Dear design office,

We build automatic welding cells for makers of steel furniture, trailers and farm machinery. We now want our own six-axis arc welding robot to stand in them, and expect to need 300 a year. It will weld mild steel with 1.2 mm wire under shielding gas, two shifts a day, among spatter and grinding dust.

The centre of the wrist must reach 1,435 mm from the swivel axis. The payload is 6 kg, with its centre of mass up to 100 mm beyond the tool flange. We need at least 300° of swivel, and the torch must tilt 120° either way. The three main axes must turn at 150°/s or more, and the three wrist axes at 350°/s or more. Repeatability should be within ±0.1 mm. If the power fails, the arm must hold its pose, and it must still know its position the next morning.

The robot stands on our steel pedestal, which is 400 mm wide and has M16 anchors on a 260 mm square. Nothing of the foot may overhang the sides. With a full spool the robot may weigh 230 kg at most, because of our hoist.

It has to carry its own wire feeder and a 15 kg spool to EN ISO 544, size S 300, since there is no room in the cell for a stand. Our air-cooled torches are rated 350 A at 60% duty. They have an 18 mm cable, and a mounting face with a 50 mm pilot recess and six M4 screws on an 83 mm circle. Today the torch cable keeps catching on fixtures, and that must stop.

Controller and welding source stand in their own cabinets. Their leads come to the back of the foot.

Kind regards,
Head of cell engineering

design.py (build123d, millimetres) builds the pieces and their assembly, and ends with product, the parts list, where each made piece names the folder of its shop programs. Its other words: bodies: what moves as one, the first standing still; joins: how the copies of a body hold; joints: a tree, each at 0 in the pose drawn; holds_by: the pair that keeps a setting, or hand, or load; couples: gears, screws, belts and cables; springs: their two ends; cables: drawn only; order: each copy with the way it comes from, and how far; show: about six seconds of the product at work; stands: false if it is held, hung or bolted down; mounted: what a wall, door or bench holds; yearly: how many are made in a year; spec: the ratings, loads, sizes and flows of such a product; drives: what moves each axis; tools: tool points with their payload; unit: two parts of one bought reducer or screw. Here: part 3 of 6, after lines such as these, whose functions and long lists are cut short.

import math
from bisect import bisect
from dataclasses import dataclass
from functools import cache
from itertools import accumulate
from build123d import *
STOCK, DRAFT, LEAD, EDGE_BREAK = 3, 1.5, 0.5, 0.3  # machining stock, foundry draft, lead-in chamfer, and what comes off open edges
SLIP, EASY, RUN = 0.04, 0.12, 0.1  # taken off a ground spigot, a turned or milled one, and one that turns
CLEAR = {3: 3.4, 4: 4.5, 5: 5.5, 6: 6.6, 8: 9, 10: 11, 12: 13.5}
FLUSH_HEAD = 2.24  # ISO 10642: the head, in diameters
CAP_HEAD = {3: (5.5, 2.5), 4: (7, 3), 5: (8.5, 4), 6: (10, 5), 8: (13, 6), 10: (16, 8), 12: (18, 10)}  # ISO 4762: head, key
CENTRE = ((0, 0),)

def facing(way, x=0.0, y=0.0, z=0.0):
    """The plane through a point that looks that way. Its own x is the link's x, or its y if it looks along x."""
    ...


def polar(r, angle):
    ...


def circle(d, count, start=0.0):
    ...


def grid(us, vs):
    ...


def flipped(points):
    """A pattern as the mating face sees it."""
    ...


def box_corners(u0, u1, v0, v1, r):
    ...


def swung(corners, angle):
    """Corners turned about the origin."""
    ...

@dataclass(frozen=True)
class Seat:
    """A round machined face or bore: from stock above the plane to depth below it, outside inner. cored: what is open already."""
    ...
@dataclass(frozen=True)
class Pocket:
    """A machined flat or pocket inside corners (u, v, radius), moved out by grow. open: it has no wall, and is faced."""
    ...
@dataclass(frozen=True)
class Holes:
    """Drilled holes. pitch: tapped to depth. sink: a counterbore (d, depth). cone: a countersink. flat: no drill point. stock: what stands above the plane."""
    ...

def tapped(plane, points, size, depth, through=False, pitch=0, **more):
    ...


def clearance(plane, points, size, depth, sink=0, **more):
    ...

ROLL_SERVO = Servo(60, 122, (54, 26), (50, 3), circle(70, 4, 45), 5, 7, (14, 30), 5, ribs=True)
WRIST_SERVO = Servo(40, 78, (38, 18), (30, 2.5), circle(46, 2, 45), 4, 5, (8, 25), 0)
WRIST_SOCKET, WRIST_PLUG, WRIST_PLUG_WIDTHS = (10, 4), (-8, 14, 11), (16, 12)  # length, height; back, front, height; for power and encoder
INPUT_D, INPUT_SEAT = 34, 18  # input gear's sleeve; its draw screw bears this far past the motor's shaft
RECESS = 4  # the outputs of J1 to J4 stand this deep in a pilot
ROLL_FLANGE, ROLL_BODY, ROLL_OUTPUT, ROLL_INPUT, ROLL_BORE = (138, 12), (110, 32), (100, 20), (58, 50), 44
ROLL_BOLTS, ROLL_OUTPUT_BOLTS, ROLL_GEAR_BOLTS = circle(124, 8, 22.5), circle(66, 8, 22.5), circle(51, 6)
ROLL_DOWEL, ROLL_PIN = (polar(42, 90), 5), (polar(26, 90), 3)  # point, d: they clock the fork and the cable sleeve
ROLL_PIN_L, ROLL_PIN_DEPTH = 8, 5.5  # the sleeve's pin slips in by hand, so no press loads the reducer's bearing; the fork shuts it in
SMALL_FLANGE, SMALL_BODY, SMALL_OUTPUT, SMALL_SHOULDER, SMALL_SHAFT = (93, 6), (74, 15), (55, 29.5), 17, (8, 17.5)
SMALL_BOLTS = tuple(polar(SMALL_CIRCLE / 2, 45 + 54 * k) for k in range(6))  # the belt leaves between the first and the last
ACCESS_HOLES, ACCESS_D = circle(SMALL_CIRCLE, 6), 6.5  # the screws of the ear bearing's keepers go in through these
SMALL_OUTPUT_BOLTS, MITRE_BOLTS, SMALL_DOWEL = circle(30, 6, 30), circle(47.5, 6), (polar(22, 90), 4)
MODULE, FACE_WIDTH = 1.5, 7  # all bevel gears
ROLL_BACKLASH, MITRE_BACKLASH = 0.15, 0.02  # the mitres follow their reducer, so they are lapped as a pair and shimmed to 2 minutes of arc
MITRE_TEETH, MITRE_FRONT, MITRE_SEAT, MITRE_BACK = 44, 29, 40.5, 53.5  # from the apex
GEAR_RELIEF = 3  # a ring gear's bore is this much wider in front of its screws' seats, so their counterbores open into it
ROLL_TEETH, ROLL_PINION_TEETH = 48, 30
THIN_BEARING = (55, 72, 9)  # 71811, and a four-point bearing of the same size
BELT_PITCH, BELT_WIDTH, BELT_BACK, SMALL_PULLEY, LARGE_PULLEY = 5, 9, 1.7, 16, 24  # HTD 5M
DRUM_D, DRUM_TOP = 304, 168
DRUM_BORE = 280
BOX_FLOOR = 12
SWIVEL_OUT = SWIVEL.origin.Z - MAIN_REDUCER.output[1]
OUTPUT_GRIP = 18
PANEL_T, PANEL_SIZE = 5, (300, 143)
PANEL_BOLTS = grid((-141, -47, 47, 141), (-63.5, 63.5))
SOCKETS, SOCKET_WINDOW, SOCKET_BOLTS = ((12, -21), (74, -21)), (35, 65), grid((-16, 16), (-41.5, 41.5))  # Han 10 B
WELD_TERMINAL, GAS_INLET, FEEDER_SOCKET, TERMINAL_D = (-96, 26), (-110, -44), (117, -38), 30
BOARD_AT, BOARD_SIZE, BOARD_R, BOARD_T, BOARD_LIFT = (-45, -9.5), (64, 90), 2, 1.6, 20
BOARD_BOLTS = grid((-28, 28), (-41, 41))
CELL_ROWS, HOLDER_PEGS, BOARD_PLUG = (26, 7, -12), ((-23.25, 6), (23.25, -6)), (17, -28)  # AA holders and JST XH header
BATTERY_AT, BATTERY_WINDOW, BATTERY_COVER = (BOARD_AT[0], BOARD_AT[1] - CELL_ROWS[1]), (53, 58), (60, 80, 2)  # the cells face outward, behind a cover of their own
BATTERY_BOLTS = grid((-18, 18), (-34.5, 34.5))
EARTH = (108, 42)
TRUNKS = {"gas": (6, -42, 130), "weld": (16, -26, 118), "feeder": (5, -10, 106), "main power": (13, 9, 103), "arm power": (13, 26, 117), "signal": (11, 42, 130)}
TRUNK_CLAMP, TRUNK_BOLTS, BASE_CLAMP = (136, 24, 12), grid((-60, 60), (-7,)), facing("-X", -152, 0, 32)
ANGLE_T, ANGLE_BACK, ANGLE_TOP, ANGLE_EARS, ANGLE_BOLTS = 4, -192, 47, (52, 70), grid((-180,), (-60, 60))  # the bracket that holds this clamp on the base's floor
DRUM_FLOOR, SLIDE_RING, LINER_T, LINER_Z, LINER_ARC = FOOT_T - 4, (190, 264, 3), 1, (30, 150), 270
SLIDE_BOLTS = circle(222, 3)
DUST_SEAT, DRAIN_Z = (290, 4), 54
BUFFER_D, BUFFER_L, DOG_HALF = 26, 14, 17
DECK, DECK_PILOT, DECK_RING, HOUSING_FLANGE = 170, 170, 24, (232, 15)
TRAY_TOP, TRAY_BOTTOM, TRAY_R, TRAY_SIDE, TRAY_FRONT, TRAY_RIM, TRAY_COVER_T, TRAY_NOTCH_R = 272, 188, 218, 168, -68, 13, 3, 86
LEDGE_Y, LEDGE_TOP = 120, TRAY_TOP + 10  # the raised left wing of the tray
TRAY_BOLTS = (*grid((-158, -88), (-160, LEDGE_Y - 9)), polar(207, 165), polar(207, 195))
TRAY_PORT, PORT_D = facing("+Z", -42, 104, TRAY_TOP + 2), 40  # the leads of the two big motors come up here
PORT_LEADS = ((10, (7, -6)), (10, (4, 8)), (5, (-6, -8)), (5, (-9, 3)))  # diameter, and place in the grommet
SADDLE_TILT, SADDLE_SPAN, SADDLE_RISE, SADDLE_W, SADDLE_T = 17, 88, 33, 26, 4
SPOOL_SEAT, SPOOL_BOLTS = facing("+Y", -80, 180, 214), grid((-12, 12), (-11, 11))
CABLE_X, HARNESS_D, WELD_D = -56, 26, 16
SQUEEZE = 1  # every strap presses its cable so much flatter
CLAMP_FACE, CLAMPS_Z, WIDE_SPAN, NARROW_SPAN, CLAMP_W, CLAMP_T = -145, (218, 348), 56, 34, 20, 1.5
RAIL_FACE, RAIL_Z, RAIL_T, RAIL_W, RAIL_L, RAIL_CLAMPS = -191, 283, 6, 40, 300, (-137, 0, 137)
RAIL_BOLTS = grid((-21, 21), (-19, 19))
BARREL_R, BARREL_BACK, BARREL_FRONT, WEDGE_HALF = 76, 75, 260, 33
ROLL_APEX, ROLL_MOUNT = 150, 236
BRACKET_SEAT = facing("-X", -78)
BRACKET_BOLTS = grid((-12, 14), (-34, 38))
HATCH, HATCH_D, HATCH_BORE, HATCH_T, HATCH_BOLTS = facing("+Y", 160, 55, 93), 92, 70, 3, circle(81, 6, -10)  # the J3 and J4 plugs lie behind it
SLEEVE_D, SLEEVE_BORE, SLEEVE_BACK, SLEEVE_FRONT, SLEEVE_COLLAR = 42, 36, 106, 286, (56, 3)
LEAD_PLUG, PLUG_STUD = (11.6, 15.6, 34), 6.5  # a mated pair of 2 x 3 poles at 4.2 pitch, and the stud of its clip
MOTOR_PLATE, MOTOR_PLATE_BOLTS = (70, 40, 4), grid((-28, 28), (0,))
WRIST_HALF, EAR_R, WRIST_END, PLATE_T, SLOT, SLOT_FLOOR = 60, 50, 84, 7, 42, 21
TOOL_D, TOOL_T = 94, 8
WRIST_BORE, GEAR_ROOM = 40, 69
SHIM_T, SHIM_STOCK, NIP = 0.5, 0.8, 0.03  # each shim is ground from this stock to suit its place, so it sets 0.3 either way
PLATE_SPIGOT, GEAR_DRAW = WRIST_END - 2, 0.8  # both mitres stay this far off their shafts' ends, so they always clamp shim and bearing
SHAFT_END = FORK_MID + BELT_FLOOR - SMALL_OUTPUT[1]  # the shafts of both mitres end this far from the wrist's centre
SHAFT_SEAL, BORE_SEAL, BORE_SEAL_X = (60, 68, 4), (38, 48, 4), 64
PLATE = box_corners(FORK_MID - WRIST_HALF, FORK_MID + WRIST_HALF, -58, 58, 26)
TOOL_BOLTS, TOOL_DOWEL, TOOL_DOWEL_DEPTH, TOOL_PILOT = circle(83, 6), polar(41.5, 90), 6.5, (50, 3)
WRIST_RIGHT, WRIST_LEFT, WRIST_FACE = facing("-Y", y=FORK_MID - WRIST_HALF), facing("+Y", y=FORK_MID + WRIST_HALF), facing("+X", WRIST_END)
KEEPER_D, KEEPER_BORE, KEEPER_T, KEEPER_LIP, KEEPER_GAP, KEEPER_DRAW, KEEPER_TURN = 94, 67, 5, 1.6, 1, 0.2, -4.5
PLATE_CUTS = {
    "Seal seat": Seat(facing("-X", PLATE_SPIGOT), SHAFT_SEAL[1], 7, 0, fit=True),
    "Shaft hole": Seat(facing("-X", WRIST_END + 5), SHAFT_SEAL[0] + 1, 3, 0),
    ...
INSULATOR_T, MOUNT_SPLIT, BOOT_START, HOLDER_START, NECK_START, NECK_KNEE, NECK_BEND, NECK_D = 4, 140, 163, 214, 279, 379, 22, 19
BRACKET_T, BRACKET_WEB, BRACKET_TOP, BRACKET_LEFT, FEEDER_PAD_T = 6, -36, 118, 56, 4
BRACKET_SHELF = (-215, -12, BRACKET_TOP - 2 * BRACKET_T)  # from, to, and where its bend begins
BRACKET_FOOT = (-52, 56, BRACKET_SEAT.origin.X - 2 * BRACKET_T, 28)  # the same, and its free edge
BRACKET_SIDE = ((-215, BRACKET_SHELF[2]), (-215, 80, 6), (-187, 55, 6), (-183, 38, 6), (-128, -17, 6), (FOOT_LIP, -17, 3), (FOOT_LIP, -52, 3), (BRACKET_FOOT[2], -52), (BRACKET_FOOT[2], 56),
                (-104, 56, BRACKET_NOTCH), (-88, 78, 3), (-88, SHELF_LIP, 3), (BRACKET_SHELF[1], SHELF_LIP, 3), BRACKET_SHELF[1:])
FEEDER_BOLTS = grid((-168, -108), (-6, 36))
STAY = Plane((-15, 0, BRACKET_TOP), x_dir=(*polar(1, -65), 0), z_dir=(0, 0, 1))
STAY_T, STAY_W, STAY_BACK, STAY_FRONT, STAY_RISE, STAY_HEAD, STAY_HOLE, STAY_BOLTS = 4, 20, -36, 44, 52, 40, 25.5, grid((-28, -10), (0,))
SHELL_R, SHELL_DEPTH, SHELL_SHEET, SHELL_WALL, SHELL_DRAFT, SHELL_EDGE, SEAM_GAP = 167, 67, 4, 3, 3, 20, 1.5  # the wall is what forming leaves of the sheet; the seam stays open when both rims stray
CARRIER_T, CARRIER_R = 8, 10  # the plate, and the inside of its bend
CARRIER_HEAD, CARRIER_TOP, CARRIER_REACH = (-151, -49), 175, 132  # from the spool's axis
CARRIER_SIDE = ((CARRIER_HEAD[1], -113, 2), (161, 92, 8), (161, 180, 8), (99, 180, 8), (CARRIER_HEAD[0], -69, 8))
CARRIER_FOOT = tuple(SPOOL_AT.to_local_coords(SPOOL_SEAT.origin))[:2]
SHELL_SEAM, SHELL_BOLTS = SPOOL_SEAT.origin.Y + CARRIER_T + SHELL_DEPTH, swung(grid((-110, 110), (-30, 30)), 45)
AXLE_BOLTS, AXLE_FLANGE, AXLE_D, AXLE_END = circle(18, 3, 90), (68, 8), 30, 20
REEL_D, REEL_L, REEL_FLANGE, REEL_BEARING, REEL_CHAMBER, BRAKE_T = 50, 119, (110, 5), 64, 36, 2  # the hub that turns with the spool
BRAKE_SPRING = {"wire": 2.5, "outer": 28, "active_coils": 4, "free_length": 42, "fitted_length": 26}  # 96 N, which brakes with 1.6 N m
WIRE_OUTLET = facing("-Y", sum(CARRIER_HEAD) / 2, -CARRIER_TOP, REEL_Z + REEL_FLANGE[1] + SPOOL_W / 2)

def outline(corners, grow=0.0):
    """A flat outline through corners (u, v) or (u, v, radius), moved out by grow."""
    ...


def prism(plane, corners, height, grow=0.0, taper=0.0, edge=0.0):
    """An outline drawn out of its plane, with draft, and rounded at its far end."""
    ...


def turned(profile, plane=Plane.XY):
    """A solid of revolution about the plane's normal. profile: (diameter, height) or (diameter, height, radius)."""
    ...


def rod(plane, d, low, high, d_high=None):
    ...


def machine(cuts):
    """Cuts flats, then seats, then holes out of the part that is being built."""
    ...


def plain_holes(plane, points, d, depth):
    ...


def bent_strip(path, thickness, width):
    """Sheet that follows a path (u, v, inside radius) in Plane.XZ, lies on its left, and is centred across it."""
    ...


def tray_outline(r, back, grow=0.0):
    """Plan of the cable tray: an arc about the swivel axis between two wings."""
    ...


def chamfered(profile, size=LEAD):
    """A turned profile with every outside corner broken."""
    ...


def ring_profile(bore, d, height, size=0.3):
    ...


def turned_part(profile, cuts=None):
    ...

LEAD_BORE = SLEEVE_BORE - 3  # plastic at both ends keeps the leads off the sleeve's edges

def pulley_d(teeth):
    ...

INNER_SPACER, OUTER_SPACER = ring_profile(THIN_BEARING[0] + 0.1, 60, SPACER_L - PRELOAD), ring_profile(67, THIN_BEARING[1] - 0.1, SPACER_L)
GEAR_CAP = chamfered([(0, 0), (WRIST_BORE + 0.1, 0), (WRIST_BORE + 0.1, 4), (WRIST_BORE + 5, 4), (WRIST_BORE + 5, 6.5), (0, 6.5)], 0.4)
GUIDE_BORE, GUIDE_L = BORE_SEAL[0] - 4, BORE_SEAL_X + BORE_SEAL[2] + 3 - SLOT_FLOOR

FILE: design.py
GAP_RING = [(GUIDE_BORE, 0, 3), (SLOT - 0.7, 0), (SLOT + 0.06, 0.4), (SLOT + 0.06, 4), (SLOT + 6, 4), (SLOT + 6, 7), (BORE_SEAL[0], 7), (BORE_SEAL[0], GUIDE_L - 2), (BORE_SEAL[0] - 1.5, GUIDE_L),
            (GUIDE_BORE, GUIDE_L, 0.8)]
INSULATOR_SPIGOT = (TOOL_PILOT[0] - SLIP, TOOL_PILOT[1] - 0.5)  # one in the flange, one in the torch adapter
INSULATOR = chamfered([(WRIST_BORE, -INSULATOR_SPIGOT[1]), (INSULATOR_SPIGOT[0], -INSULATOR_SPIGOT[1]), (INSULATOR_SPIGOT[0], 0), (TOOL_D, 0), (TOOL_D, INSULATOR_T),
                       (INSULATOR_SPIGOT[0], INSULATOR_T), (INSULATOR_SPIGOT[0], INSULATOR_T + INSULATOR_SPIGOT[1]), (WRIST_BORE, INSULATOR_T + INSULATOR_SPIGOT[1])], 0.4)
INSULATOR_CUTS = {"Screw holes": clearance(facing("+Z", z=INSULATOR_T), TOOL_BOLTS, 4, INSULATOR_T),
                  "Dowel hole": Holes(facing("+Z", z=INSULATOR_T), (TOOL_DOWEL,), 4.2, INSULATOR_T, through=True)}


def make_inner_spacer():
    return turned_part(INNER_SPACER)


def make_outer_spacer():
    return turned_part(OUTER_SPACER)


def make_gear_cap():
    """Shut in by the gear behind it; keeps the grease in."""
    return turned_part(GEAR_CAP)


def make_gap_ring():
    """A bell-mouthed tube that guides the torch cable through the gear; the seal in the hollow shaft runs on its far end."""
    return turned_part(GAP_RING)


def make_torch_insulator():
    return turned_part(INSULATOR, INSULATOR_CUTS)


def make_wrist_plate():
    with BuildPart() as plate:
        add(prism(WRIST_FACE, PLATE, PLATE_T))
        add(rod(WRIST_FACE, THIN_BEARING[1] - EASY, PLATE_SPIGOT - WRIST_END, 0))
        machine(PLATE_CUTS)
    return plate.part


AXLE_L, AXLE_STEP, COLLAR_L = 2 * SHELL_DEPTH - SHELL_WALL, AXLE_FLANGE[1] + REEL_BEARING, 12
AXLE = chamfered([(0, 0), (AXLE_FLANGE[0], 0), AXLE_FLANGE, (AXLE_D - 3 * RUN, AXLE_FLANGE[1]), (AXLE_D - 3 * RUN, AXLE_STEP), (AXLE_END - EASY, AXLE_STEP), (AXLE_END - EASY, AXLE_L), (0, AXLE_L)])
AXLE_CUTS = {"Screw holes": tapped(facing("-Z"), flipped(AXLE_BOLTS), 6, 16), "Knob hole": tapped(facing("+Z", z=AXLE_L), CENTRE, 8, 30)}
COLLAR_D, REEL_FLOAT = REEL_CHAMBER - 0.4, 0.5
SKIRT_BORE, SKIRT_L = BRAKE_SPRING["outer"] + 1, BRAKE_SPRING["fitted_length"] - REEL_FLOAT
COLLAR = chamfered([(SKIRT_BORE, -SKIRT_L), (COLLAR_D, -SKIRT_L), (COLLAR_D, COLLAR_L), (AXLE_END, COLLAR_L), (AXLE_END, 0), (SKIRT_BORE, 0)])
COLLAR_CUTS = {"Set screw hole": tapped(facing("+X", REEL_CHAMBER / 2, 0, COLLAR_L / 2), CENTRE, 6, (REEL_CHAMBER - AXLE_END) / 2, True)}


def make_spool_axle():
    return turned_part(AXLE, AXLE_CUTS)


def make_spool_collar():
    """Bears the hub's far end, and sets the brake's spring. Its skirt stops the hub when the swivel throws the spool outward."""
    return turned_part(COLLAR, COLLAR_CUTS)


def make_brake_spring():
    outer, bore, length = BRAKE_SPRING["outer"], BRAKE_SPRING["outer"] - 2 * BRAKE_SPRING["wire"], BRAKE_SPRING["fitted_length"]
    return turned_part([(bore, 0), (outer, 0), (outer, length), (bore, length)])


# ================================================================ sheet pieces
def flat_part(corners, thickness, holes):
    """holes: (points, d), ..."""
    with BuildPart() as part:
        with BuildSketch():
            add(outline(corners))
            for points, d in holes:
                with Locations(*points):
                    Circle(d / 2, mode=Mode.SUBTRACT)
        extrude(amount=thickness)
    return part.part


def centred(width, height, r):
    return box_corners(-width / 2, width / 2, -height / 2, height / 2, r)


def offset_points(centres, points):
    return tuple((a + u, b + v) for a, b in centres for u, v in points)


PANEL_TAPS = {"Socket holes": tapped(facing("+Z", z=PANEL_T), offset_points(SOCKETS, SOCKET_BOLTS), 4, PANEL_T, True),
              "Board holes": tapped(facing("+Z", z=PANEL_T), offset_points([BOARD_AT], BOARD_BOLTS), 3, PANEL_T, True),
              "Battery cover holes": tapped(facing("+Z", z=PANEL_T), offset_points([BATTERY_AT], BATTERY_BOLTS), 4, PANEL_T, True),
              "Earth hole": tapped(facing("+Z", z=PANEL_T), [EARTH], 5, PANEL_T, True)}


def make_connector_plate():
    with BuildPart() as plate:
        add(flat_part(centred(*PANEL_SIZE, 5), PANEL_T, [(PANEL_BOLTS, CLEAR[5]), ([WELD_TERMINAL], TERMINAL_D + 0.5), ([GAS_INLET], 12.5), ([FEEDER_SOCKET], 20.5)]))
        with BuildSketch():
            with Locations(*SOCKETS):
                RectangleRounded(*SOCKET_WINDOW, 3)
            with Locations(BATTERY_AT):
                RectangleRounded(*BATTERY_WINDOW, 3)
        extrude(amount=PANEL_T, mode=Mode.SUBTRACT)
        machine(PANEL_TAPS)
    return plate.part


def make_battery_cover():
    return flat_part(centred(*BATTERY_COVER[:2], 5), BATTERY_COVER[2], [(BATTERY_BOLTS, CLEAR[4])])


ANGLE_BEND = BASE_CLAMP.origin.X - ANGLE_T
ANGLE_TAPS = {"Foot holes": tapped(facing("-Z", z=BOX_FLOOR), ANGLE_BOLTS, 5, ANGLE_T, True), "Clamp holes": tapped(BASE_CLAMP.offset(-ANGLE_T).reverse(), flipped(TRUNK_BOLTS), 5, ANGLE_T, True)}


def make_clamp_bracket():
    """The lines pass between its two ears."""
    t, front, (inner, outer) = ANGLE_T, ANGLE_BEND + 2 * ANGLE_T, ANGLE_EARS
    with BuildPart() as bracket:
        add(bent_strip([(ANGLE_BACK, BOX_FLOOR), (front, BOX_FLOOR, t), (front, ANGLE_TOP)], t, 2 * outer))
        add(prism(Plane.XY, box_corners(ANGLE_BEND - t, 0, -inner, inner, 3), ANGLE_TOP), mode=Mode.SUBTRACT)
        machine(ANGLE_TAPS)
    return bracket.part


TRAY_COVER_CUTS = {"Screw holes": clearance(facing("+Z", z=TRAY_COVER_T), TRAY_BOLTS, 4, TRAY_COVER_T, cone=4 * FLUSH_HEAD)}


def make_tray_cover():
    with BuildPart() as cover:
        with BuildSketch() as plan:
            add(tray_outline(TRAY_R + 1, -176, -1.5))
            add(outline(((-TRAY_R - 9, -TRAY_R), (TRAY_FRONT, -TRAY_R), (TRAY_FRONT, LEDGE_Y - 9), (TRAY_FRONT - 8, LEDGE_Y - 1), (-TRAY_R - 9, LEDGE_Y - 1))), mode=Mode.INTERSECT)
            Circle(TRAY_NOTCH_R, mode=Mode.SUBTRACT)
            fillet(plan.vertices(), 3)
        extrude(amount=TRAY_COVER_T)
        machine(TRAY_COVER_CUTS)
    return cover.part


def make_hatch_cover():
    with BuildPart() as cover:
        with BuildSketch():
            Circle(HATCH_D / 2 + 1)
            with Locations(*HATCH_BOLTS):
                Circle(CLEAR[4] / 2, mode=Mode.SUBTRACT)
        extrude(amount=HATCH_T)
    return cover.part

def hat_strap(span, inside, height, thickness, width, crown, hole):
    """A strap with two round-ended feet on z = 0."""
    end, half = span / 2 + width * 0.4, inside / 2
    with BuildPart() as strap:
        add(bent_strip([(-end, 0), (-half, 0, thickness), (-half, height, crown), (half, height, crown), (half, 0, thickness), (end, 0)], thickness, width))
        add(prism(Plane.XY, centred(2 * end, width, width * 0.3), height + thickness), mode=Mode.INTERSECT)
        add(plain_holes(facing("+Z", z=thickness), grid((-span / 2, span / 2), (0,)), hole, thickness), mode=Mode.SUBTRACT)
    return strap.part


# span of the screws, width and height inside, thickness, width, radius of the crown, screw hole
NARROW_CLAMP = (NARROW_SPAN, WELD_D + 0.5, WELD_D - SQUEEZE, CLAMP_T, CLAMP_W, 4.5, CLEAR[4])
WIDE_CLAMP = (WIDE_SPAN, HARNESS_D + 2, HARNESS_D - SQUEEZE, CLAMP_T, CLAMP_W, 9, CLEAR[5])
SADDLE_STRAP = (SADDLE_SPAN, 48, SADDLE_RISE, SADDLE_T, SADDLE_W, SADDLE_T, CLEAR[6])


def make_narrow_clamp():
    return hat_strap(*NARROW_CLAMP)


def make_wide_clamp():
    return hat_strap(*WIDE_CLAMP)


SADDLE_TAPS = {"Clamp holes": tapped(facing("+Z", z=SADDLE_RISE + SADDLE_T), grid((-NARROW_SPAN / 2, NARROW_SPAN / 2), (0,)), 4, SADDLE_T, True)}


def make_saddle():
    with BuildPart() as saddle:
        add(hat_strap(*SADDLE_STRAP))
        machine(SADDLE_TAPS)
    return saddle.part


RAIL_CLAMP_BOLTS = grid((-NARROW_SPAN / 2, NARROW_SPAN / 2), RAIL_CLAMPS)
RAIL_TAPS = {"Clamp holes": tapped(facing("+Z", z=RAIL_T), RAIL_CLAMP_BOLTS, 4, RAIL_T, True)}


def make_cable_rail():
    with BuildPart() as rail:
        with BuildSketch() as plan:
            Rectangle(RAIL_W + 6, RAIL_L)
            Rectangle(RAIL_W + 16, 54)
            fillet(plan.vertices(), 2)
            with Locations(*RAIL_BOLTS):
                Circle(CLEAR[5] / 2, mode=Mode.SUBTRACT)
        extrude(amount=RAIL_T)
        machine(RAIL_TAPS)
    return rail.part


MOTOR_PLATE_TAPS = {"Motor holes": tapped(facing("+Z", z=MOTOR_PLATE[2]), flipped(WRIST_SERVO.bolts), 4, MOTOR_PLATE[2], True)}


def make_motor_plate():
    """Its slots set the belt's tension."""
    with BuildPart() as plate:
        with BuildSketch():
            RectangleRounded(MOTOR_PLATE[0] + 2, MOTOR_PLATE[1] + 2, 4)
            Circle(WRIST_SERVO.pilot[0] / 2 + 0.15, mode=Mode.SUBTRACT)
            with Locations(*MOTOR_PLATE_BOLTS):
                SlotCenterToCenter(4, CLEAR[4], mode=Mode.SUBTRACT)
        extrude(amount=MOTOR_PLATE[2])
        machine(MOTOR_PLATE_TAPS)
    return plate.part


def flat_ring(bore, d, thickness):
    with BuildPart() as ring:
        with BuildSketch():
            Circle(d / 2)
            Circle(bore / 2, mode=Mode.SUBTRACT)
        extrude(amount=thickness)
    return ring.part


def make_mesh_shim():
    """One behind each mitre brings it to the apex, and sets the backlash."""
    return flat_ring(THIN_BEARING[0] + 0.3, 61, SHIM_T)


def make_roll_shim():
    """Between the J4 bevel gear and the wave generator; it sets the backlash."""
    with BuildPart() as shim:
        add(flat_ring(ROLL_BORE + 0.3, ROLL_INPUT[0] - 0.3, SHIM_T))
        with Locations(*ROLL_GEAR_BOLTS):
            Hole(CLEAR[3] / 2)
    return shim.part


def make_clamp_shim():
    """Ground to the measured gap and the nip, so that the wrist plate clamps the outer rings."""
    return flat_ring(66, THIN_BEARING[1] - 0.3, SHIM_T + NIP)


KEEPER_BOLTS = tuple(point for point in ACCESS_HOLES if point[0] > 0)
KEEPER_CUTS = {"Room for the reducer": Seat(facing("+Z", z=KEEPER_T), SMALL_BODY[0] + 2, KEEPER_T - KEEPER_LIP, 0, cored=KEEPER_BORE),
               "Screw holes": clearance(facing("+Z", z=KEEPER_T), KEEPER_BOLTS, 3, KEEPER_T)}


def make_bearing_keeper():
    """Half a ring, which slides in between wrist and cheek."""
    with BuildPart() as keeper:
        add(flat_ring(KEEPER_BORE, KEEPER_D, KEEPER_T))
        split(bisect_by=facing("+X", KEEPER_GAP / 2))
        machine(KEEPER_CUTS)
    return keeper.part


SLIDE_RING_CUTS = {"Screw holes": clearance(facing("+Z", z=SLIDE_RING[2]), SLIDE_BOLTS, 4, SLIDE_RING[2], cone=4 * FLUSH_HEAD)}


def make_slide_ring():
    """The floor that the J1 loops roll on."""
    with BuildPart() as ring:
        add(flat_ring(*SLIDE_RING))
        machine(SLIDE_RING_CUTS)
    return ring.part


BRACKET_TAPS = {
    "Stay holes": tapped(STAY, STAY_BOLTS, 5, BRACKET_T, True),
    "Foot holes": clearance(facing("+X", BRACKET_SEAT.origin.X), flipped(BRACKET_BOLTS), 8, BRACKET_T),  # close to the bend, so drilled after it
}


def make_feeder_bracket():
    t, (back, front, top), (low, high, edge, foot_left) = BRACKET_T, BRACKET_SHELF, BRACKET_FOOT
    with BuildPart() as bracket:
        add(prism(facing("-Y", y=BRACKET_WEB + t), BRACKET_SIDE, t))
        shelf = bent_strip([(BRACKET_WEB + t, top - 1), (BRACKET_WEB + t, top + t, t), (BRACKET_LEFT, top + t)], t, front - back)
        add(facing("+Z", (back + front) / 2).rotated((0, 0, 90)) * shelf)
        foot = bent_strip([(edge - 1, BRACKET_WEB), (edge + 2 * t, BRACKET_WEB, t), (edge + 2 * t, foot_left)], t, high - low)
        add(facing("+Y", z=(low + high) / 2) * foot)
        add(plain_holes(facing("+Z", z=BRACKET_TOP), FEEDER_BOLTS, CLEAR[8], t), mode=Mode.SUBTRACT)
        machine(BRACKET_TAPS)
    return bracket.part


def make_cable_stay():
    eye = facing("+X", STAY_FRONT, 0, STAY_RISE)
    with BuildPart() as stay:
        add(bent_strip([(STAY_BACK, 0), (STAY_FRONT, 0, STAY_T), (STAY_FRONT, STAY_RISE)], STAY_T, STAY_W))
        add(rod(eye, STAY_HEAD, -STAY_T, 0))
        add([rod(eye, STAY_HOLE, -STAY_T, 0), *plain_holes(facing("+Z", z=STAY_T), STAY_BOLTS, CLEAR[5], STAY_T)], mode=Mode.SUBTRACT)
    return stay.part


def make_feeder_pad():
    """Keeps the welding current off the arm."""
    return flat_part(box_corners(-182, -58, -22, 52, 5), FEEDER_PAD_T, [(FEEDER_BOLTS, CLEAR[6])])


CARRIER_TAPS = {"Axle holes": clearance(facing("-Z"), flipped(AXLE_BOLTS), 6, CARRIER_T, cone=6 * FLUSH_HEAD), "Shell holes": tapped(facing("-Z"), flipped(SHELL_BOLTS), 4, CARRIER_T, True)}
CARRIER_BEND, CARRIER_HOLES, COUPLING_HOLE = CARRIER_T + CARRIER_R - CARRIER_TOP, offset_points([CARRIER_FOOT], SPOOL_BOLTS), 16.5
CARRIER_WEB = ((CARRIER_HEAD[0], CARRIER_BEND), (CARRIER_HEAD[1], CARRIER_BEND), *CARRIER_SIDE)
CARRIER_SHELF = ((CARRIER_HEAD[0], CARRIER_T + CARRIER_R), (CARRIER_HEAD[1], CARRIER_T + CARRIER_R), (CARRIER_HEAD[1], CARRIER_REACH, 30), (CARRIER_HEAD[0], CARRIER_REACH, 30))


def make_spool_carrier():
    """Rises past the axle to a shelf that holds the wire conduit's coupling."""
    t, r, (back, front), under = CARRIER_T, CARRIER_R, CARRIER_HEAD, CARRIER_T - CARRIER_TOP
    with BuildPart() as carrier:
        add(flat_part(CARRIER_WEB, t, [(CARRIER_HOLES, CLEAR[8])]))
        bend = ((CARRIER_BEND + 1, 0), (-CARRIER_TOP, 0, t + r), (-CARRIER_TOP, t + r + 1), (under, t + r + 1), (under, t, r), (CARRIER_BEND + 1, t))
        add([prism(facing("+X", back), bend, front - back), prism(facing("-Y", y=under), CARRIER_SHELF, t)])
        faces = carrier.faces()
        skins = faces.sort_by(SortBy.AREA)[-4:] + faces.filter_by(GeomType.CYLINDER).sort_by(SortBy.AREA)[-2:]
        rims = [edge for face in skins for edge in face.outer_wire().edges()]
        chamfer([edge for edge in rims if rims.count(edge) == 1], EDGE_BREAK)  # linished: a hand passes here at each change of spool
        add(rod(WIRE_OUTLET, COUPLING_HOLE, -t, 0), mode=Mode.SUBTRACT)
        machine(CARRIER_TAPS)
    return carrier.part


# ================================================================ formed spool cover, about the spool's axis
def shell_body(grow=0.0, past=0.0):
    """Either half, filled, from the seam on z = 0."""
    depth, slope = SHELL_DEPTH + grow, math.tan(math.radians(SHELL_DRAFT))
    return turned([(0, -past), (2 * (SHELL_R + grow + past * slope), -past), (2 * (SHELL_R + grow - depth * slope), depth, SHELL_EDGE + grow), (0, depth)])


SHELL_FACE, WIRE_WINDOW, WINDOW_ANGLE, WINDOW_DEPTH = facing("+Z", z=SHELL_DEPTH), box_corners(146, 182, -60, 60, 10), 119, 45
NEAR_SHELL_CUTS = {"Screw holes": clearance(SHELL_FACE, flipped(SHELL_BOLTS), 4, SHELL_WALL + 1, stock=1),
                   "Axle hole": Seat(SHELL_FACE.reverse(), AXLE_FLANGE[0] + 1, 0.3, SHELL_WALL + 1),
                   "Wire window": Pocket(facing("-Z"), swung(WIRE_WINDOW, -WINDOW_ANGLE), WINDOW_DEPTH, 0)}
FAR_SHELL_CUTS = {"Knob hole": clearance(SHELL_FACE, CENTRE, 8, SHELL_WALL + 1, stock=1),
                  "Wire window": Pocket(SHELL_FACE, swung(WIRE_WINDOW, 180 - WINDOW_ANGLE), SHELL_DEPTH, 1)}


def make_shell(cuts):
    with BuildPart() as shell:
        add(shell_body(past=-SEAM_GAP / 2))
        add(shell_body(-SHELL_WALL, 1), mode=Mode.SUBTRACT)
        machine(cuts)
    return shell.part


def make_near_shell():
    return make_shell(NEAR_SHELL_CUTS)


def make_far_shell():
    return make_shell(FAR_SHELL_CUTS)


def make_battery_board():
    """Keeps the six encoders' turn counts while the cabinet is off."""
    return flat_part(centred(*BOARD_SIZE, BOARD_R), BOARD_T, [(BOARD_BOLTS, 3.2), (offset_points(grid((0,), CELL_ROWS), HOLDER_PEGS), 2.6)])


# ================================================================ bought parts
@cache
def cap_screw(size, length):
    """ISO 4762."""
    head, key = CAP_HEAD[size]
    with BuildPart() as screw:
        add(turned([(0, -length), (size - 0.8, -length), (size, 0.4 - length), (size, 0), (head, 0), (head, 0.9 * size), (head - 0.2 * size, size), (0, size)]))
        with BuildSketch(Plane.XY.offset(size)):
            RegularPolygon(key / 2, 6, major_radius=False)
        extrude(amount=-0.55 * size, mode=Mode.SUBTRACT)
    return screw.part


@cache
def flush_screw(size, length):
    """ISO 10642."""
    head = FLUSH_HEAD * size
    with BuildPart() as screw:
        add(turned([(0, -length), (size - 0.8, -length), (size, 0.4 - length), (size, (size - head) / 2), (head, 0), (0, 0)]))
        with BuildSketch():
            RegularPolygon(0.3125 * size, 6, major_radius=False)
        extrude(amount=-0.44 * size, mode=Mode.SUBTRACT)
    return screw.part


@cache
def set_screw(size, length):
    """ISO 4026."""
    with BuildPart() as screw:
        add(turned([(0, -length), (size - 0.9, -length), (size, 0.45 - length), (size, 0), (0, 0)]))
        with BuildSketch():
            RegularPolygon(size / 4, 6, major_radius=False)
        extrude(amount=-0.45 * size, mode=Mode.SUBTRACT)
    return screw.part


def dowel(d, length):
    """ISO 2338."""
    return turned_part(chamfered([(0, 0), (d, 0), (d, length), (0, length)], 0.1 * d))


def hexagon(plane, across, height):
    return prism(plane, circle(across / math.cos(math.radians(30)), 6), height)


def shaft_drive(d, key, low, high, grow=0.0):
    """A parallel key toward +x (or its keyway), or what a flat takes off."""
    if key:
        return prism(facing("+Z", z=low), ((0, -key / 2 - grow), (d / 2 + 0.4 * key + 4 * grow, -key / 2 - grow), (d / 2 + 0.4 * key + 4 * grow, key / 2 + grow), (0, key / 2 + grow)), high - low)
    return prism(facing("+Z", z=low), ((d / 2 - 0.5, -d), (d, -d), (d, d), (d / 2 - 0.5, d)), high - low)


def servo_rooms(s):
    """Bore of the stator, and where rotor core and brake lie."""
    return 0.5 * s.frame, (-0.62 * s.body, -0.16 * s.body), (-s.body + 0.04 * s.body, -0.7 * s.body)


def servo_sockets(s):
    """Mouths of the power and the encoder socket."""
    if s.frame < 50:
        return tuple((s.frame / 2 + WRIST_SOCKET[1], 0, z) for z in (-0.9 * s.body, -s.body - s.cap[1] / 2))
    proud = 0.22 * s.frame
    return (s.frame / 2 + proud, 0, -0.78 * s.body), (s.cap[0] / 2 + proud, 0, -s.body - s.cap[1] / 2)


def wrist_socket(k):
    """The low power (0) or encoder (1) socket of a wrist motor, with the ledge that its plug latches behind."""
    mouth, (length, height), width = facing("-X", *servo_sockets(WRIST_SERVO)[k]), WRIST_SOCKET, WRIST_PLUG_WIDTHS[k] - 3
    with BuildPart() as socket:
        add([prism(mouth, centred(length, width, 1), height + 2), prism(mouth, centred(length - 4, width + 0.8, 0.2), 1)])
    return socket.part


def wrist_plug(k):
    """Angled: its lead leaves along the motor's side."""
    (back, front, height), half = WRIST_PLUG, WRIST_PLUG_WIDTHS[k] / 2
    with BuildPart() as housing:
        add(prism(facing("+X", *servo_sockets(WRIST_SERVO)[k]).offset(-3), box_corners(back, front, -half, half, 2), height, edge=1))
        add(wrist_socket(k), mode=Mode.SUBTRACT)
    return housing.part


def servo_stator(s):
    half, bore, core, brake = s.frame / 2, *servo_rooms(s)
    bolt = math.hypot(*s.bolts[0])
    notch = bolt / math.sqrt(2) - CAP_HEAD[s.screw][0] / 2 - 1
    with BuildPart() as stator:
        add(prism(facing("-Z"), centred(s.frame, s.frame, 0.17 * s.frame if s.frame > 100 else 3), s.body))
        add(rod(Plane.XY, s.pilot[0] - SLIP, 0, s.pilot[1]))
        with BuildSketch(Plane.XY.offset(-s.flange)):
            with PolarLocations(0, 4):
                add(outline(((notch, notch, 0.05 * s.frame), (half + 1, notch), (half + 1, half + 1), (notch, half + 1))))
            if s.ribs:
                with PolarLocations(half, 4), Locations(*grid((0,), [k * notch for k in (-0.78, -0.5, 0.5, 0.78)])):
                    Rectangle(0.04 * s.frame, 0.05 * s.frame)
        extrude(amount=-s.body, mode=Mode.SUBTRACT)
        add(plain_holes(Plane.XY, s.bolts, CLEAR[s.screw], s.flange), mode=Mode.SUBTRACT)
        shaft = s.shaft[0] + RUN
        add(turned([(0, -s.body), (shaft, -s.body), (shaft, brake[0]), (0.7 * s.frame, brake[0]), (0.7 * s.frame, brake[1]), (shaft, brake[1]), (shaft, core[0] - 1), (bore, core[0] - 1),
                    (bore, core[1] + 1), (shaft, core[1] + 1), (shaft, s.pilot[1]), (0, s.pilot[1])]), mode=Mode.SUBTRACT)
        if s.frame > 50:
            with BuildSketch(Plane.XY.offset(0.06 * s.body - s.body)):  # seam of the end shield
                Rectangle(s.frame + 2, s.frame + 2)
                Rectangle(s.frame - 1.6, s.frame - 1.6, mode=Mode.SUBTRACT)
            extrude(amount=0.8, mode=Mode.SUBTRACT)
            x, _, z = servo_sockets(s)[0]
            add(prism(facing("+X", half, 0, z), centred(0.28 * s.frame, 0.28 * s.frame, 2), 0.08 * s.frame))
            add(rod(facing("+X", x, 0, z), 0.2 * s.frame, -0.15 * s.frame, 0))
        else:
            add(wrist_socket(0))
    return stator.part


def brake_plug():
    """The rectangular plug on the elbow motor's side."""
    with BuildPart() as plug:
        add(prism(Plane.XY, centred(40, 30, 3), 4))
        add(prism(Plane.XY, centred(36, 26, 3), 20, edge=2))
    return plug.part


def servo_draw_hole(s):
    return tapped(facing("+Z", z=s.shaft[1]), CENTRE, 6, 16)


def servo_rotor(s):
    bore, core, _ = servo_rooms(s)
    d, length = s.shaft
    with BuildPart() as rotor:
        back = -s.body - 0.4 * s.cap[1]
        add(turned([(0, back), (d, back), (d, core[0]), (bore - 1, core[0]), (bore - 1, core[1]), (d, core[1]), (d, length - LEAD), (d - 2 * LEAD, length), (0, length)]))
        if s.key:
            add(shaft_drive(d, s.key, 0.35 * length, length - 2))
        else:
            add(shaft_drive(d, 0, 0.4 * length, length), mode=Mode.SUBTRACT)
        if s.frame > 100:
            machine({"Draw screw": servo_draw_hole(s)})
    return rotor.part


def servo_brake(s):
    low, high = servo_rooms(s)[2]
    return turned_part([(s.shaft[0] + 1, low), (0.7 * s.frame, low), (0.7 * s.frame, high), (s.shaft[0] + 1, high)])


def servo_encoder(s):
    d, length = s.cap
    with BuildPart() as encoder:
        bore, foot = s.shaft[0] + 1, min(d * 1.25, s.frame - 1)
        add(turned([(0, -0.5 * length), (0, -length), (d, -length, 2), (d, -0.15 * length), (foot, -0.06 * length), (foot, 0), (bore, 0), (bore, -0.5 * length)], Plane.XY.offset(-s.body)))
        if s.frame > 50:
            x, _, z = servo_sockets(s)[1]
            add(rod(facing("+X", x, 0, z), 0.16 * s.frame, -0.3 * s.frame, 0))
        else:
            add(wrist_socket(1))
    return encoder.part


def cycloidal_holes(r):
    return [tapped(facing("+Z", z=r.output[1]), points, size, 2 * size + 2) for points, size in r.output_bolts]


def o_ring_groove(r):
    """Bore of the ring of 2.5 cord, and where it lies on the spigot."""
    return r.spigot[0] - 4, -6


def cycloidal_case(r):
    (d, t), (spigot, length), out = r.flange, r.spigot, r.output[0] + RUN
    groove, at = o_ring_groove(r)
    front = [(d, t), (spigot, t), (spigot, r.collar - 1), (spigot - 2, r.collar), (out, r.collar)] if r.collar > t else [(d, t), (out, t)]
    with BuildPart() as case:
        add(turned([(out, -length), (spigot - 2, -length), (spigot - SLIP, 1 - length), (spigot - SLIP, at - 1.7), (groove, at - 1.7), (groove, at + 1.7), (spigot - SLIP, at + 1.7), (spigot - SLIP, 0), (d, 0), *front,
                    (out, 4), (out + 6, 4), (out + 6, 4 - length), (out, 4 - length)]))
        machine({"Screw holes": clearance(facing("+Z", z=t), r.bolts, r.screw, t, r.sink)})
    return case.part


def cycloidal_output(r):
    (d, face), length = r.output, r.spigot[1]
    with BuildPart() as output:
        add(turned([(INPUT_D + RUN, 2 - length), (INPUT_D + 4, -length), (d, -length), (d, 4.1 - length), (d + 6, 4.1 - length), (d + 6, 3.9), (d, 3.9), (d, face - RECESS - 1), (d - SLIP, face - RECESS - 1), (d - SLIP, face - LEAD), (d - 1, face), (INPUT_D + RUN, face)]))
        machine({**dict(enumerate(cycloidal_holes(r))), "Dowel": Holes(facing("+Z", z=face), [r.dowel[0]], r.dowel[1] + 0.01, 11)})
    return output.part


def input_gear(r, s):
    """Keyed to the motor's shaft at the bench, and drawn against its end."""
    tip = s.shaft[1] - r.motor
    low, high, bore = s.pilot[1] + 6 - r.motor, r.output[1] - 6, s.shaft[0] + 0.02
    with BuildPart() as gear:
        add(turned([(bore, low + 1), (bore + 2, low), (INPUT_D, low), (INPUT_D, high - 2), (INPUT_D - 4, high), (13, high), (13, tip + INPUT_SEAT), (CLEAR[6], tip + INPUT_SEAT), (CLEAR[6], tip), (bore, tip)]))
        add(shaft_drive(s.shaft[0], s.key, low, tip, 0.02), mode=Mode.SUBTRACT)
    return gear.part


def o_ring(bore, cord):
    with BuildPart() as ring:
        Torus((bore + cord) / 2, cord / 2)
    return ring.part


def lip_seal(bore, d, width):
    return turned_part([(bore, 0), (d, 0), (d, width), (d - 2.4, width), (d - 2.4, 1.2), (bore + 2.6, 1.2), (bore + 2.2, width - 0.5), (bore, width - 0.5)])


ROLL_OUTPUT_HOLES = tapped(facing("+Z", z=ROLL_OUTPUT[1]), ROLL_OUTPUT_BOLTS, 6, 12)
ROLL_INPUT_HOLES = tapped(facing("-Z", z=-ROLL_INPUT[1]), ROLL_GEAR_BOLTS, 3, 8)


def roll_case():
    out, body = ROLL_OUTPUT[0] + RUN, ROLL_BODY[0] - SLIP
    return turned_part([(ROLL_INPUT[0] + RUN, -ROLL_BODY[1]), (body - 1, -ROLL_BODY[1]), (body, LEAD - ROLL_BODY[1]), (body, 0), (ROLL_FLANGE[0] - 0.4, 0), (ROLL_FLANGE[0] - 0.4, ROLL_FLANGE[1]), (out, ROLL_FLANGE[1]),
                        (out, 9), (out + 6, 9), (out + 6, 3), (out, 3), (out, -4), (84, -4), (84, -26), (ROLL_INPUT[0] + RUN, -26)],
                       {"Screw holes": clearance(facing("+Z", z=ROLL_FLANGE[1]), ROLL_BOLTS, 5, ROLL_FLANGE[1], 6)})


def roll_output():
    """Flexspline and the inner ring of the crossed-roller bearing."""
    d, face = ROLL_OUTPUT
    pins = {"Dowel": Holes(facing("+Z", z=face), [ROLL_DOWEL[0]], ROLL_DOWEL[1] + 0.01, 8), "Pin": Holes(facing("+Z", z=face - SLEEVE_COLLAR[1]), [ROLL_PIN[0]], ROLL_PIN[1] + SLIP, ROLL_PIN_DEPTH, flat=True)}
    return turned_part([(81, -25), (83.8, -25), (83.8, -3.9), (d, -3.9), (d, 3.1), (d + 6, 3.1), (d + 6, 8.9), (d - SLIP, 8.9), (d - SLIP, face), (SLEEVE_COLLAR[0], face), (SLEEVE_COLLAR[0], face - SLEEVE_COLLAR[1]),
                        (ROLL_BORE + 1.4, face - SLEEVE_COLLAR[1]), (ROLL_BORE, face - SLEEVE_COLLAR[1] - 2), (ROLL_BORE, 4), (ROLL_INPUT[0] + RUN, 4), (ROLL_INPUT[0] + RUN, -2), (81, -2)], {"Output holes": ROLL_OUTPUT_HOLES, **pins})


def roll_wave_generator():
    d, length = ROLL_INPUT
    return turned_part([(ROLL_BORE, -length), (d - SLIP, -length), (d - SLIP, -25), (80.8, -25), (80.8, -13), (d, -13), (d, 3.5), (ROLL_BORE, 3.5)], {"Gear holes": ROLL_INPUT_HOLES})


SMALL_OUTPUT_HOLES = [tapped(facing("+Z", z=SMALL_OUTPUT[1]), points, size, depth) for points, size, depth in ((SMALL_OUTPUT_BOLTS, 4, 7.5), (MITRE_BOLTS, 3, 8))]


def small_case():
    body, shaft = SMALL_BODY[0] - SLIP, SMALL_SHAFT[0] + RUN
    return turned_part([(shaft, -SMALL_FLANGE[1]), (SMALL_FLANGE[0], -SMALL_FLANGE[1]), (SMALL_FLANGE[0], 0), (body, 0), (body, SMALL_BODY[1] - LEAD), (body - 1, SMALL_BODY[1]), (60.1, SMALL_BODY[1]),
                        (60.1, 13), (66.1, 13), (66.1, 9), (46, 9), (46, -1), (shaft, -1)],
                       {"Screw holes": clearance(Plane.XY, SMALL_BOLTS, 4, SMALL_FLANGE[1]), "Access holes": Holes(Plane.XY, ACCESS_HOLES, ACCESS_D, SMALL_FLANGE[1], through=True)})


def small_output():
    d, face = SMALL_OUTPUT
    return turned_part([(0, 11), (43, 11), (43, -0.5), (45.8, -0.5), (45.8, 9.1), (66, 9.1), (66, 12.9), (60, 12.9), (60, SMALL_SHOULDER), (d, SMALL_SHOULDER), (d, face - 4.5), (d - SLIP, face - 4.5), (d - SLIP, face - 1), (d - 2, face), (0, face)],
                       {**dict(enumerate(SMALL_OUTPUT_HOLES)), "Dowel": Holes(facing("+Z", z=face), [SMALL_DOWEL[0]], SMALL_DOWEL[1] + 0.01, 6)})


def small_wave_generator():
    d, length = SMALL_SHAFT
    with BuildPart() as generator:
        add(turned([(0, -length), (d - 1, -length), (d, LEAD - length), (d, -0.5), (42.8, -0.5), (42.8, 7), (0, 7)]))
        add(shaft_drive(d, 0, -length, -SMALL_FLANGE[1] - 0.5), mode=Mode.SUBTRACT)
    return generator.part


def bevel_gear(teeth, mate, backlash, hub):
    """Straight teeth, apex at the origin, a gap toward +x. hub: the profile from the back cone round to the toe."""
    cone, r = math.atan2(teeth, mate), MODULE * teeth / 2
    along, out = Vector(math.sin(cone), 0, math.cos(cone)), Vector(math.cos(cone), 0, -math.sin(cone))
    length, virtual = r / math.sin(cone), r / math.cos(cone)
    toe, pressure = 1 - FACE_WIDTH / length, math.radians(20)

    def flank(height, side):
        angle = math.acos(min(virtual * math.cos(pressure) / (virtual + height), 1))
        half = (math.pi * MODULE + backlash) / (4 * virtual) + math.tan(angle) - angle - math.tan(pressure) + pressure
        return along * length + out * ((virtual + height) * math.cos(half) - virtual) + Vector(0, side * (virtual + height) * math.sin(half), 0)

    def gap(scale):
        right, left = ([flank(h * MODULE, side) * scale for h in (-1.25, 0, 1.2)] for side in (-1, 1))
        return Wire([Edge.make_three_point_arc(*right), Edge.make_line(right[2], left[2]), Edge.make_three_point_arc(*left[::-1]), Edge.make_line(left[0], right[0])])

    rim = [(along * length + out * h * MODULE) * scale for scale, h in ((toe, -1.6), (toe, 1), (1, 1), (1, -2))]
    with BuildPart() as gear:
        add(turned([*((2 * p.X, p.Z) for p in rim), *hub]))
        with PolarLocations(0, teeth):
            add(Solid.make_loft([gap(toe - 0.03), gap(1.03)], ruled=True), mode=Mode.SUBTRACT)
    return gear.part


def mitre_gear():
    floor, mouth = SHAFT_END - GEAR_DRAW, WRIST_BORE + GEAR_RELIEF
    with BuildPart() as gear:
        add(bevel_gear(MITRE_TEETH, MITRE_TEETH, MITRE_BACKLASH, [(61, 37), (61, MITRE_BACK), (THIN_BEARING[0] + 0.02, MITRE_BACK), (THIN_BEARING[0] + 0.02, floor),
                                                                  (WRIST_BORE, floor), (WRIST_BORE, MITRE_SEAT), (mouth, MITRE_SEAT), (mouth, MITRE_FRONT + 0.5)]))
        machine({"Screw holes": clearance(facing("-Z", z=MITRE_FRONT), MITRE_BOLTS, 3, SHAFT_END - MITRE_FRONT, MITRE_SEAT - MITRE_FRONT, stock=3)})
    return gear.part


ROLL_INPUT_END = ROLL_MOUNT - ROLL_INPUT[1] - ROLL_APEX
ROLL_GEAR_SEAT, ROLL_GEAR_BACK, ROLL_GEAR_RIM = ROLL_INPUT_END - 10, ROLL_INPUT_END - SHIM_T, ROLL_INPUT_END + 3


def roll_gear():
    mouth = ROLL_BORE + GEAR_RELIEF
    with BuildPart() as gear:
        add(bevel_gear(ROLL_TEETH, ROLL_PINION_TEETH, ROLL_BACKLASH, [(66, 27), (66, ROLL_GEAR_RIM), (ROLL_INPUT[0], ROLL_GEAR_RIM), (ROLL_INPUT[0], ROLL_GEAR_BACK),
                                                                      (ROLL_BORE, ROLL_GEAR_BACK), (ROLL_BORE, ROLL_GEAR_SEAT), (mouth, ROLL_GEAR_SEAT), (mouth, 20.5)]))
        machine({"Screw holes": clearance(facing("-Z", z=20), ROLL_GEAR_BOLTS, 3, ROLL_GEAR_BACK - 20, ROLL_GEAR_SEAT - 20, stock=3)})
    return gear.part


PINION_BACK, PINION_SCREW = 68, tapped(facing("+Y", 0, 14, 56), CENTRE, 4, 6, True)
PINION_SHIM = (8, 14, SHIM_T)  # DIN 988 rings on the end of the motor's shaft, picked to bring the pinion to the apex
PINION_FLOOR = BARREL_R - ROLL_SERVO.shaft[1] - SHIM_T


def roll_pinion():
    bore = ROLL_SERVO.shaft[0] + 0.02
    with BuildPart() as gear:
        add(bevel_gear(ROLL_PINION_TEETH, ROLL_TEETH, ROLL_BACKLASH, [(28, 40), (28, PINION_BACK), (bore, PINION_BACK), (bore, PINION_FLOOR), (0, PINION_FLOOR), (0, 31.2)]))
        add(shaft_drive(ROLL_SERVO.shaft[0], ROLL_SERVO.key, PINION_FLOOR, PINION_BACK, 0.02), mode=Mode.SUBTRACT)
        machine({"Set screw": PINION_SCREW})
    return gear.part


def bearing_ring(inner):
    """The row of balls is drawn with the outer ring, and runs in the inner ring's groove."""
    bore, d, width = THIN_BEARING
    if inner:
        return turned_part(chamfered([(bore, 0), (61, 0), (61, 3), (59.5, 3), (59.5, width - 3), (61, width - 3), (61, width), (bore, width)], 0.3))
    balls = [(61.1, width - 1), (61.1, width - 3.05), (59.6, width - 3.05), (59.6, 3.05), (61.1, 3.05), (61.1, 1)]
    return turned_part(chamfered([(66, 0), (d, 0), (d, width), (66, width), (66, width - 1), *balls, (66, 1)], 0.3))


def timing_belt(span, small, large):
    """Drawn without its teeth, from a pulley at the origin to one at x = span."""
    with BuildPart() as belt:
        for grow, mode in ((BELT_BACK, Mode.ADD), (0, Mode.SUBTRACT)):
            a, b = pulley_d(large) / 2 + grow, pulley_d(small) / 2 + grow
            angle = math.degrees(math.acos((a - b) / span))
            (u0, v0), (u1, v1) = polar(a, angle), polar(b, angle)
            with BuildSketch():
                with BuildLine():
                    ThreePointArc((u0, v0), (-a, 0), (u0, -v0))
                    Line((u0, -v0), (span + u1, -v1))
                    ThreePointArc((span + u1, -v1), (span + b, 0), (span + u1, v1))
                    Line((span + u1, v1), (u0, v0))
                make_face()
            extrude(amount=BELT_WIDTH, mode=mode)
    return belt.part


def gland(thread, bore, across, length):
    """Seat on z = 0, thread toward -z."""
    with BuildPart() as part:
        add(turned([(0, -10), (thread, -10), (thread, 0), (across - 2, 0), (across - 2, length - 3), (across - 7, length), (0, length)]))
        add([hexagon(Plane.XY, across, 6), hexagon(Plane.XY.offset(10), across, length - 16)])
        add(rod(Plane.XY, bore, -10, length), mode=Mode.SUBTRACT)
    return part.part


def clamp_gland():
    """The harness's gland on the elbow, with the ears and screws of its clamp."""
    ears = facing("+Z", z=ELBOW_GLAND_L - 12)
    with BuildPart() as part:
        add(gland(32, HARNESS_D + 0.4, 40, ELBOW_GLAND_L))
        for side in (-1, 1):
            add([prism(ears, box_corners(-6, 6, 18 * side, 29 * side, 1.5), 9), rod(facing("+X", 0, 25 * side, ELBOW_GLAND_L - 7.5), 5.5, -9, 7)])
    return part.part


def grommet(hole, bore, wall, lip=3):
    return turned_part([(bore, -wall - 2), (hole + 1, -wall - 2), (hole + lip, -wall), (hole, -wall), (hole, 0), (hole + 2 * lip, 0), (hole + 2 * lip, 3), (bore + 4, 2 * lip), (bore, 2 * lip)])


def plug_grommet(hole, bore):
    return turned_part([(bore, -10), (hole - 1, -10), (hole + 1, -8), (hole + 1, 0), (hole + 9, 0), (hole + 9, 5), (bore + 4, 10), (bore, 10)])


def port_grommet():
    """Closes on each of its four leads."""
    with BuildPart() as part:
        add(plug_grommet(PORT_D, 26))
        add(rod(Plane.XY, 26, -10, 10))
        add([rod(facing("+Z", *place), d, -10, 10) for d, place in PORT_LEADS], mode=Mode.SUBTRACT)
    return part.part


def access_plug():
    return turned_part([(0, -5), (ACCESS_D - 0.6, -5), (ACCESS_D + 0.2, -4), (ACCESS_D + 0.2, 0), (ACCESS_D + 1.5, 0), (ACCESS_D + 1.5, 0.8), (0, 0.8)])


def blanking_plug():
    with BuildPart() as plug:
        add(turned([(0, -10), (16, -10), (16, 0), (22, 0), (22, 6, 1.5), (0, 6)]))
        add(hexagon(Plane.XY.offset(1), 8, 5), mode=Mode.SUBTRACT)
    return plug.part


# Glass-epoxy bushes under steel washers insulate the screws. The feeder's are tightened to 6 N m and the torch's to 2: 26 and 100 MPa on a laminate that bears 350.
BUSH_FLANGE, TORCH_BUSH = 2, 5.5
M4_WASHER, M8_WASHER, TORCH_WASHER, FEEDER_WASHER = (4.3, 9, 0.8), (8.4, 16, 1.6), (4.3, 8, 0.5), (6.4, 18, 1.6)  # ISO 7089, 7092 and 7093


def shoulder_bush(size, d, length, flange):
    return turned_part([(size + 0.2, -length), (d, -length), (d, 0), (flange, 0), (flange, BUSH_FLANGE), (size + 0.2, BUSH_FLANGE)])


def sleeve_bush():
    return turned_part([(LEAD_BORE, -3, 2.5), (SLEEVE_D - 1, -3), (SLEEVE_D - 1, 0), (SLEEVE_BORE + 0.1, 0), (SLEEVE_BORE + 0.1, 7), (SLEEVE_BORE - 1, 8), (LEAD_BORE, 8)])

def stop_buffer():
    """Its steel core takes the screw's clamp"""
    return turned_part(ring_profile(12.2, BUFFER_D, BUFFER_L, 1))


def dust_seal():
    """Drawn as fitted: the turntable presses its lip down by 1."""
    d, depth = DUST_SEAT
    top = depth + DECK - DRUM_TOP
    return turned_part([(d - 9, 0), (d, 0), (d, 3), (d - 4, 3), (d + 3, top - 0.6), (d + 3, top), (d + 1, top), (d - 9, 2.5)])


def drum_liner():
    """Open toward the connector box."""
    with BuildPart() as liner:
        strip = Plane.XZ * outline([c[:2] for c in box_corners(DRUM_BORE / 2 - LINER_T, DRUM_BORE / 2, *LINER_Z, 0)])
        revolve(strip.rotate(Axis.Z, -LINER_ARC / 2), Axis.Z, LINER_ARC)
    return liner.part


def trunk_clamp():
    """Its two halves and their rubber inserts are drawn as one"""
    return flat_part(centred(*TRUNK_CLAMP[:2], 3), TRUNK_CLAMP[2], [(TRUNK_BOLTS, CLEAR[5]), *(([(y, 0)], d + 0.2) for d, y, _ in TRUNKS.values())])


def lead_plug():
    """Both halves, mated along z, with the latch toward +x and the clip's stud behind."""
    height, width, length = LEAD_PLUG
    with BuildPart() as pair:
        add(prism(facing("+Z", z=-length / 2), centred(height, width, 0.5), 24))
        add(prism(Plane.XY, centred(height - 2, width - 1.8, 0.5), length / 2))
        add(prism(Plane.XZ.offset(-2), ((4, 0), (height / 2 + 2, 0), (height / 2 + 4, 15), (height / 2 + 2.5, 15), (4, 9)), 4))
        add(turned([(0, 0), (PLUG_STUD + 0.1, 0), (PLUG_STUD + 0.1, 6), (PLUG_STUD - 2, 8), (0, 8)], facing("-X", -height / 2)))
    return pair.part


def stand_pipe():
    """Brings the J1 grease nipple up out of the motor's well."""
    with BuildPart() as pipe:
        add([turned([(0, -8), (6, -8), (6, 0), (8, 0), (8, 90), (0, 90)]), hexagon(Plane.XY, 9, 8)])
        add(turned([(0, 0), (5, 0), (5, 9), (6.5, 11), (4.5, 14), (0, 14)], Plane((0, 0, 86), z_dir=(-1, 0, 1))))
        add(rod(Plane.XY, 3, -8, 86), mode=Mode.SUBTRACT)
    return pipe.part


DRAIN_DROP, DRAIN_SPOUT = SWIVEL_OUT - OUTPUT_GRIP - DRAIN_Z, 20


def drain_elbow():
    spout = facing("-X", z=DRAIN_DROP)
    with BuildPart() as elbow:
        add([turned([(0, -9), (10, -9), (10, 0), (13, 0), (13, DRAIN_DROP + 7), (0, DRAIN_DROP + 7)]), hexagon(Plane.XY, 14, 6), rod(spout, 12, 0, DRAIN_SPOUT)])
        add([rod(Plane.XY, 6.5, -9, DRAIN_DROP + 4), rod(spout, 6, 0, DRAIN_SPOUT)], mode=Mode.SUBTRACT)
    return elbow.part


def drain_outlet():
    with BuildPart() as outlet:
        add([turned([(0, -22), (10, -22), (10, -12), (12, -12), (12, 8), (0, 8)]), hexagon(Plane.XY, 17, 5)])
        add([rod(Plane.XY, 6, -22, 0), hexagon(Plane.XY.offset(4), 5, 4)], mode=Mode.SUBTRACT)
    return outlet.part


HAN_SIZE, HAN_SEAM, HAN_TOP = (43, 73), 20, 60
HOOD_HOLE = tapped(facing("+Z", z=HAN_TOP), CENTRE, 25, 12, pitch=1.5)
HOOD_PEGS = facing("+X", 0, -2, HAN_SEAM + 10), 4, -HAN_SIZE[0] / 2 - 4, HAN_SIZE[0] / 2 + 4  # the lever hooks over these
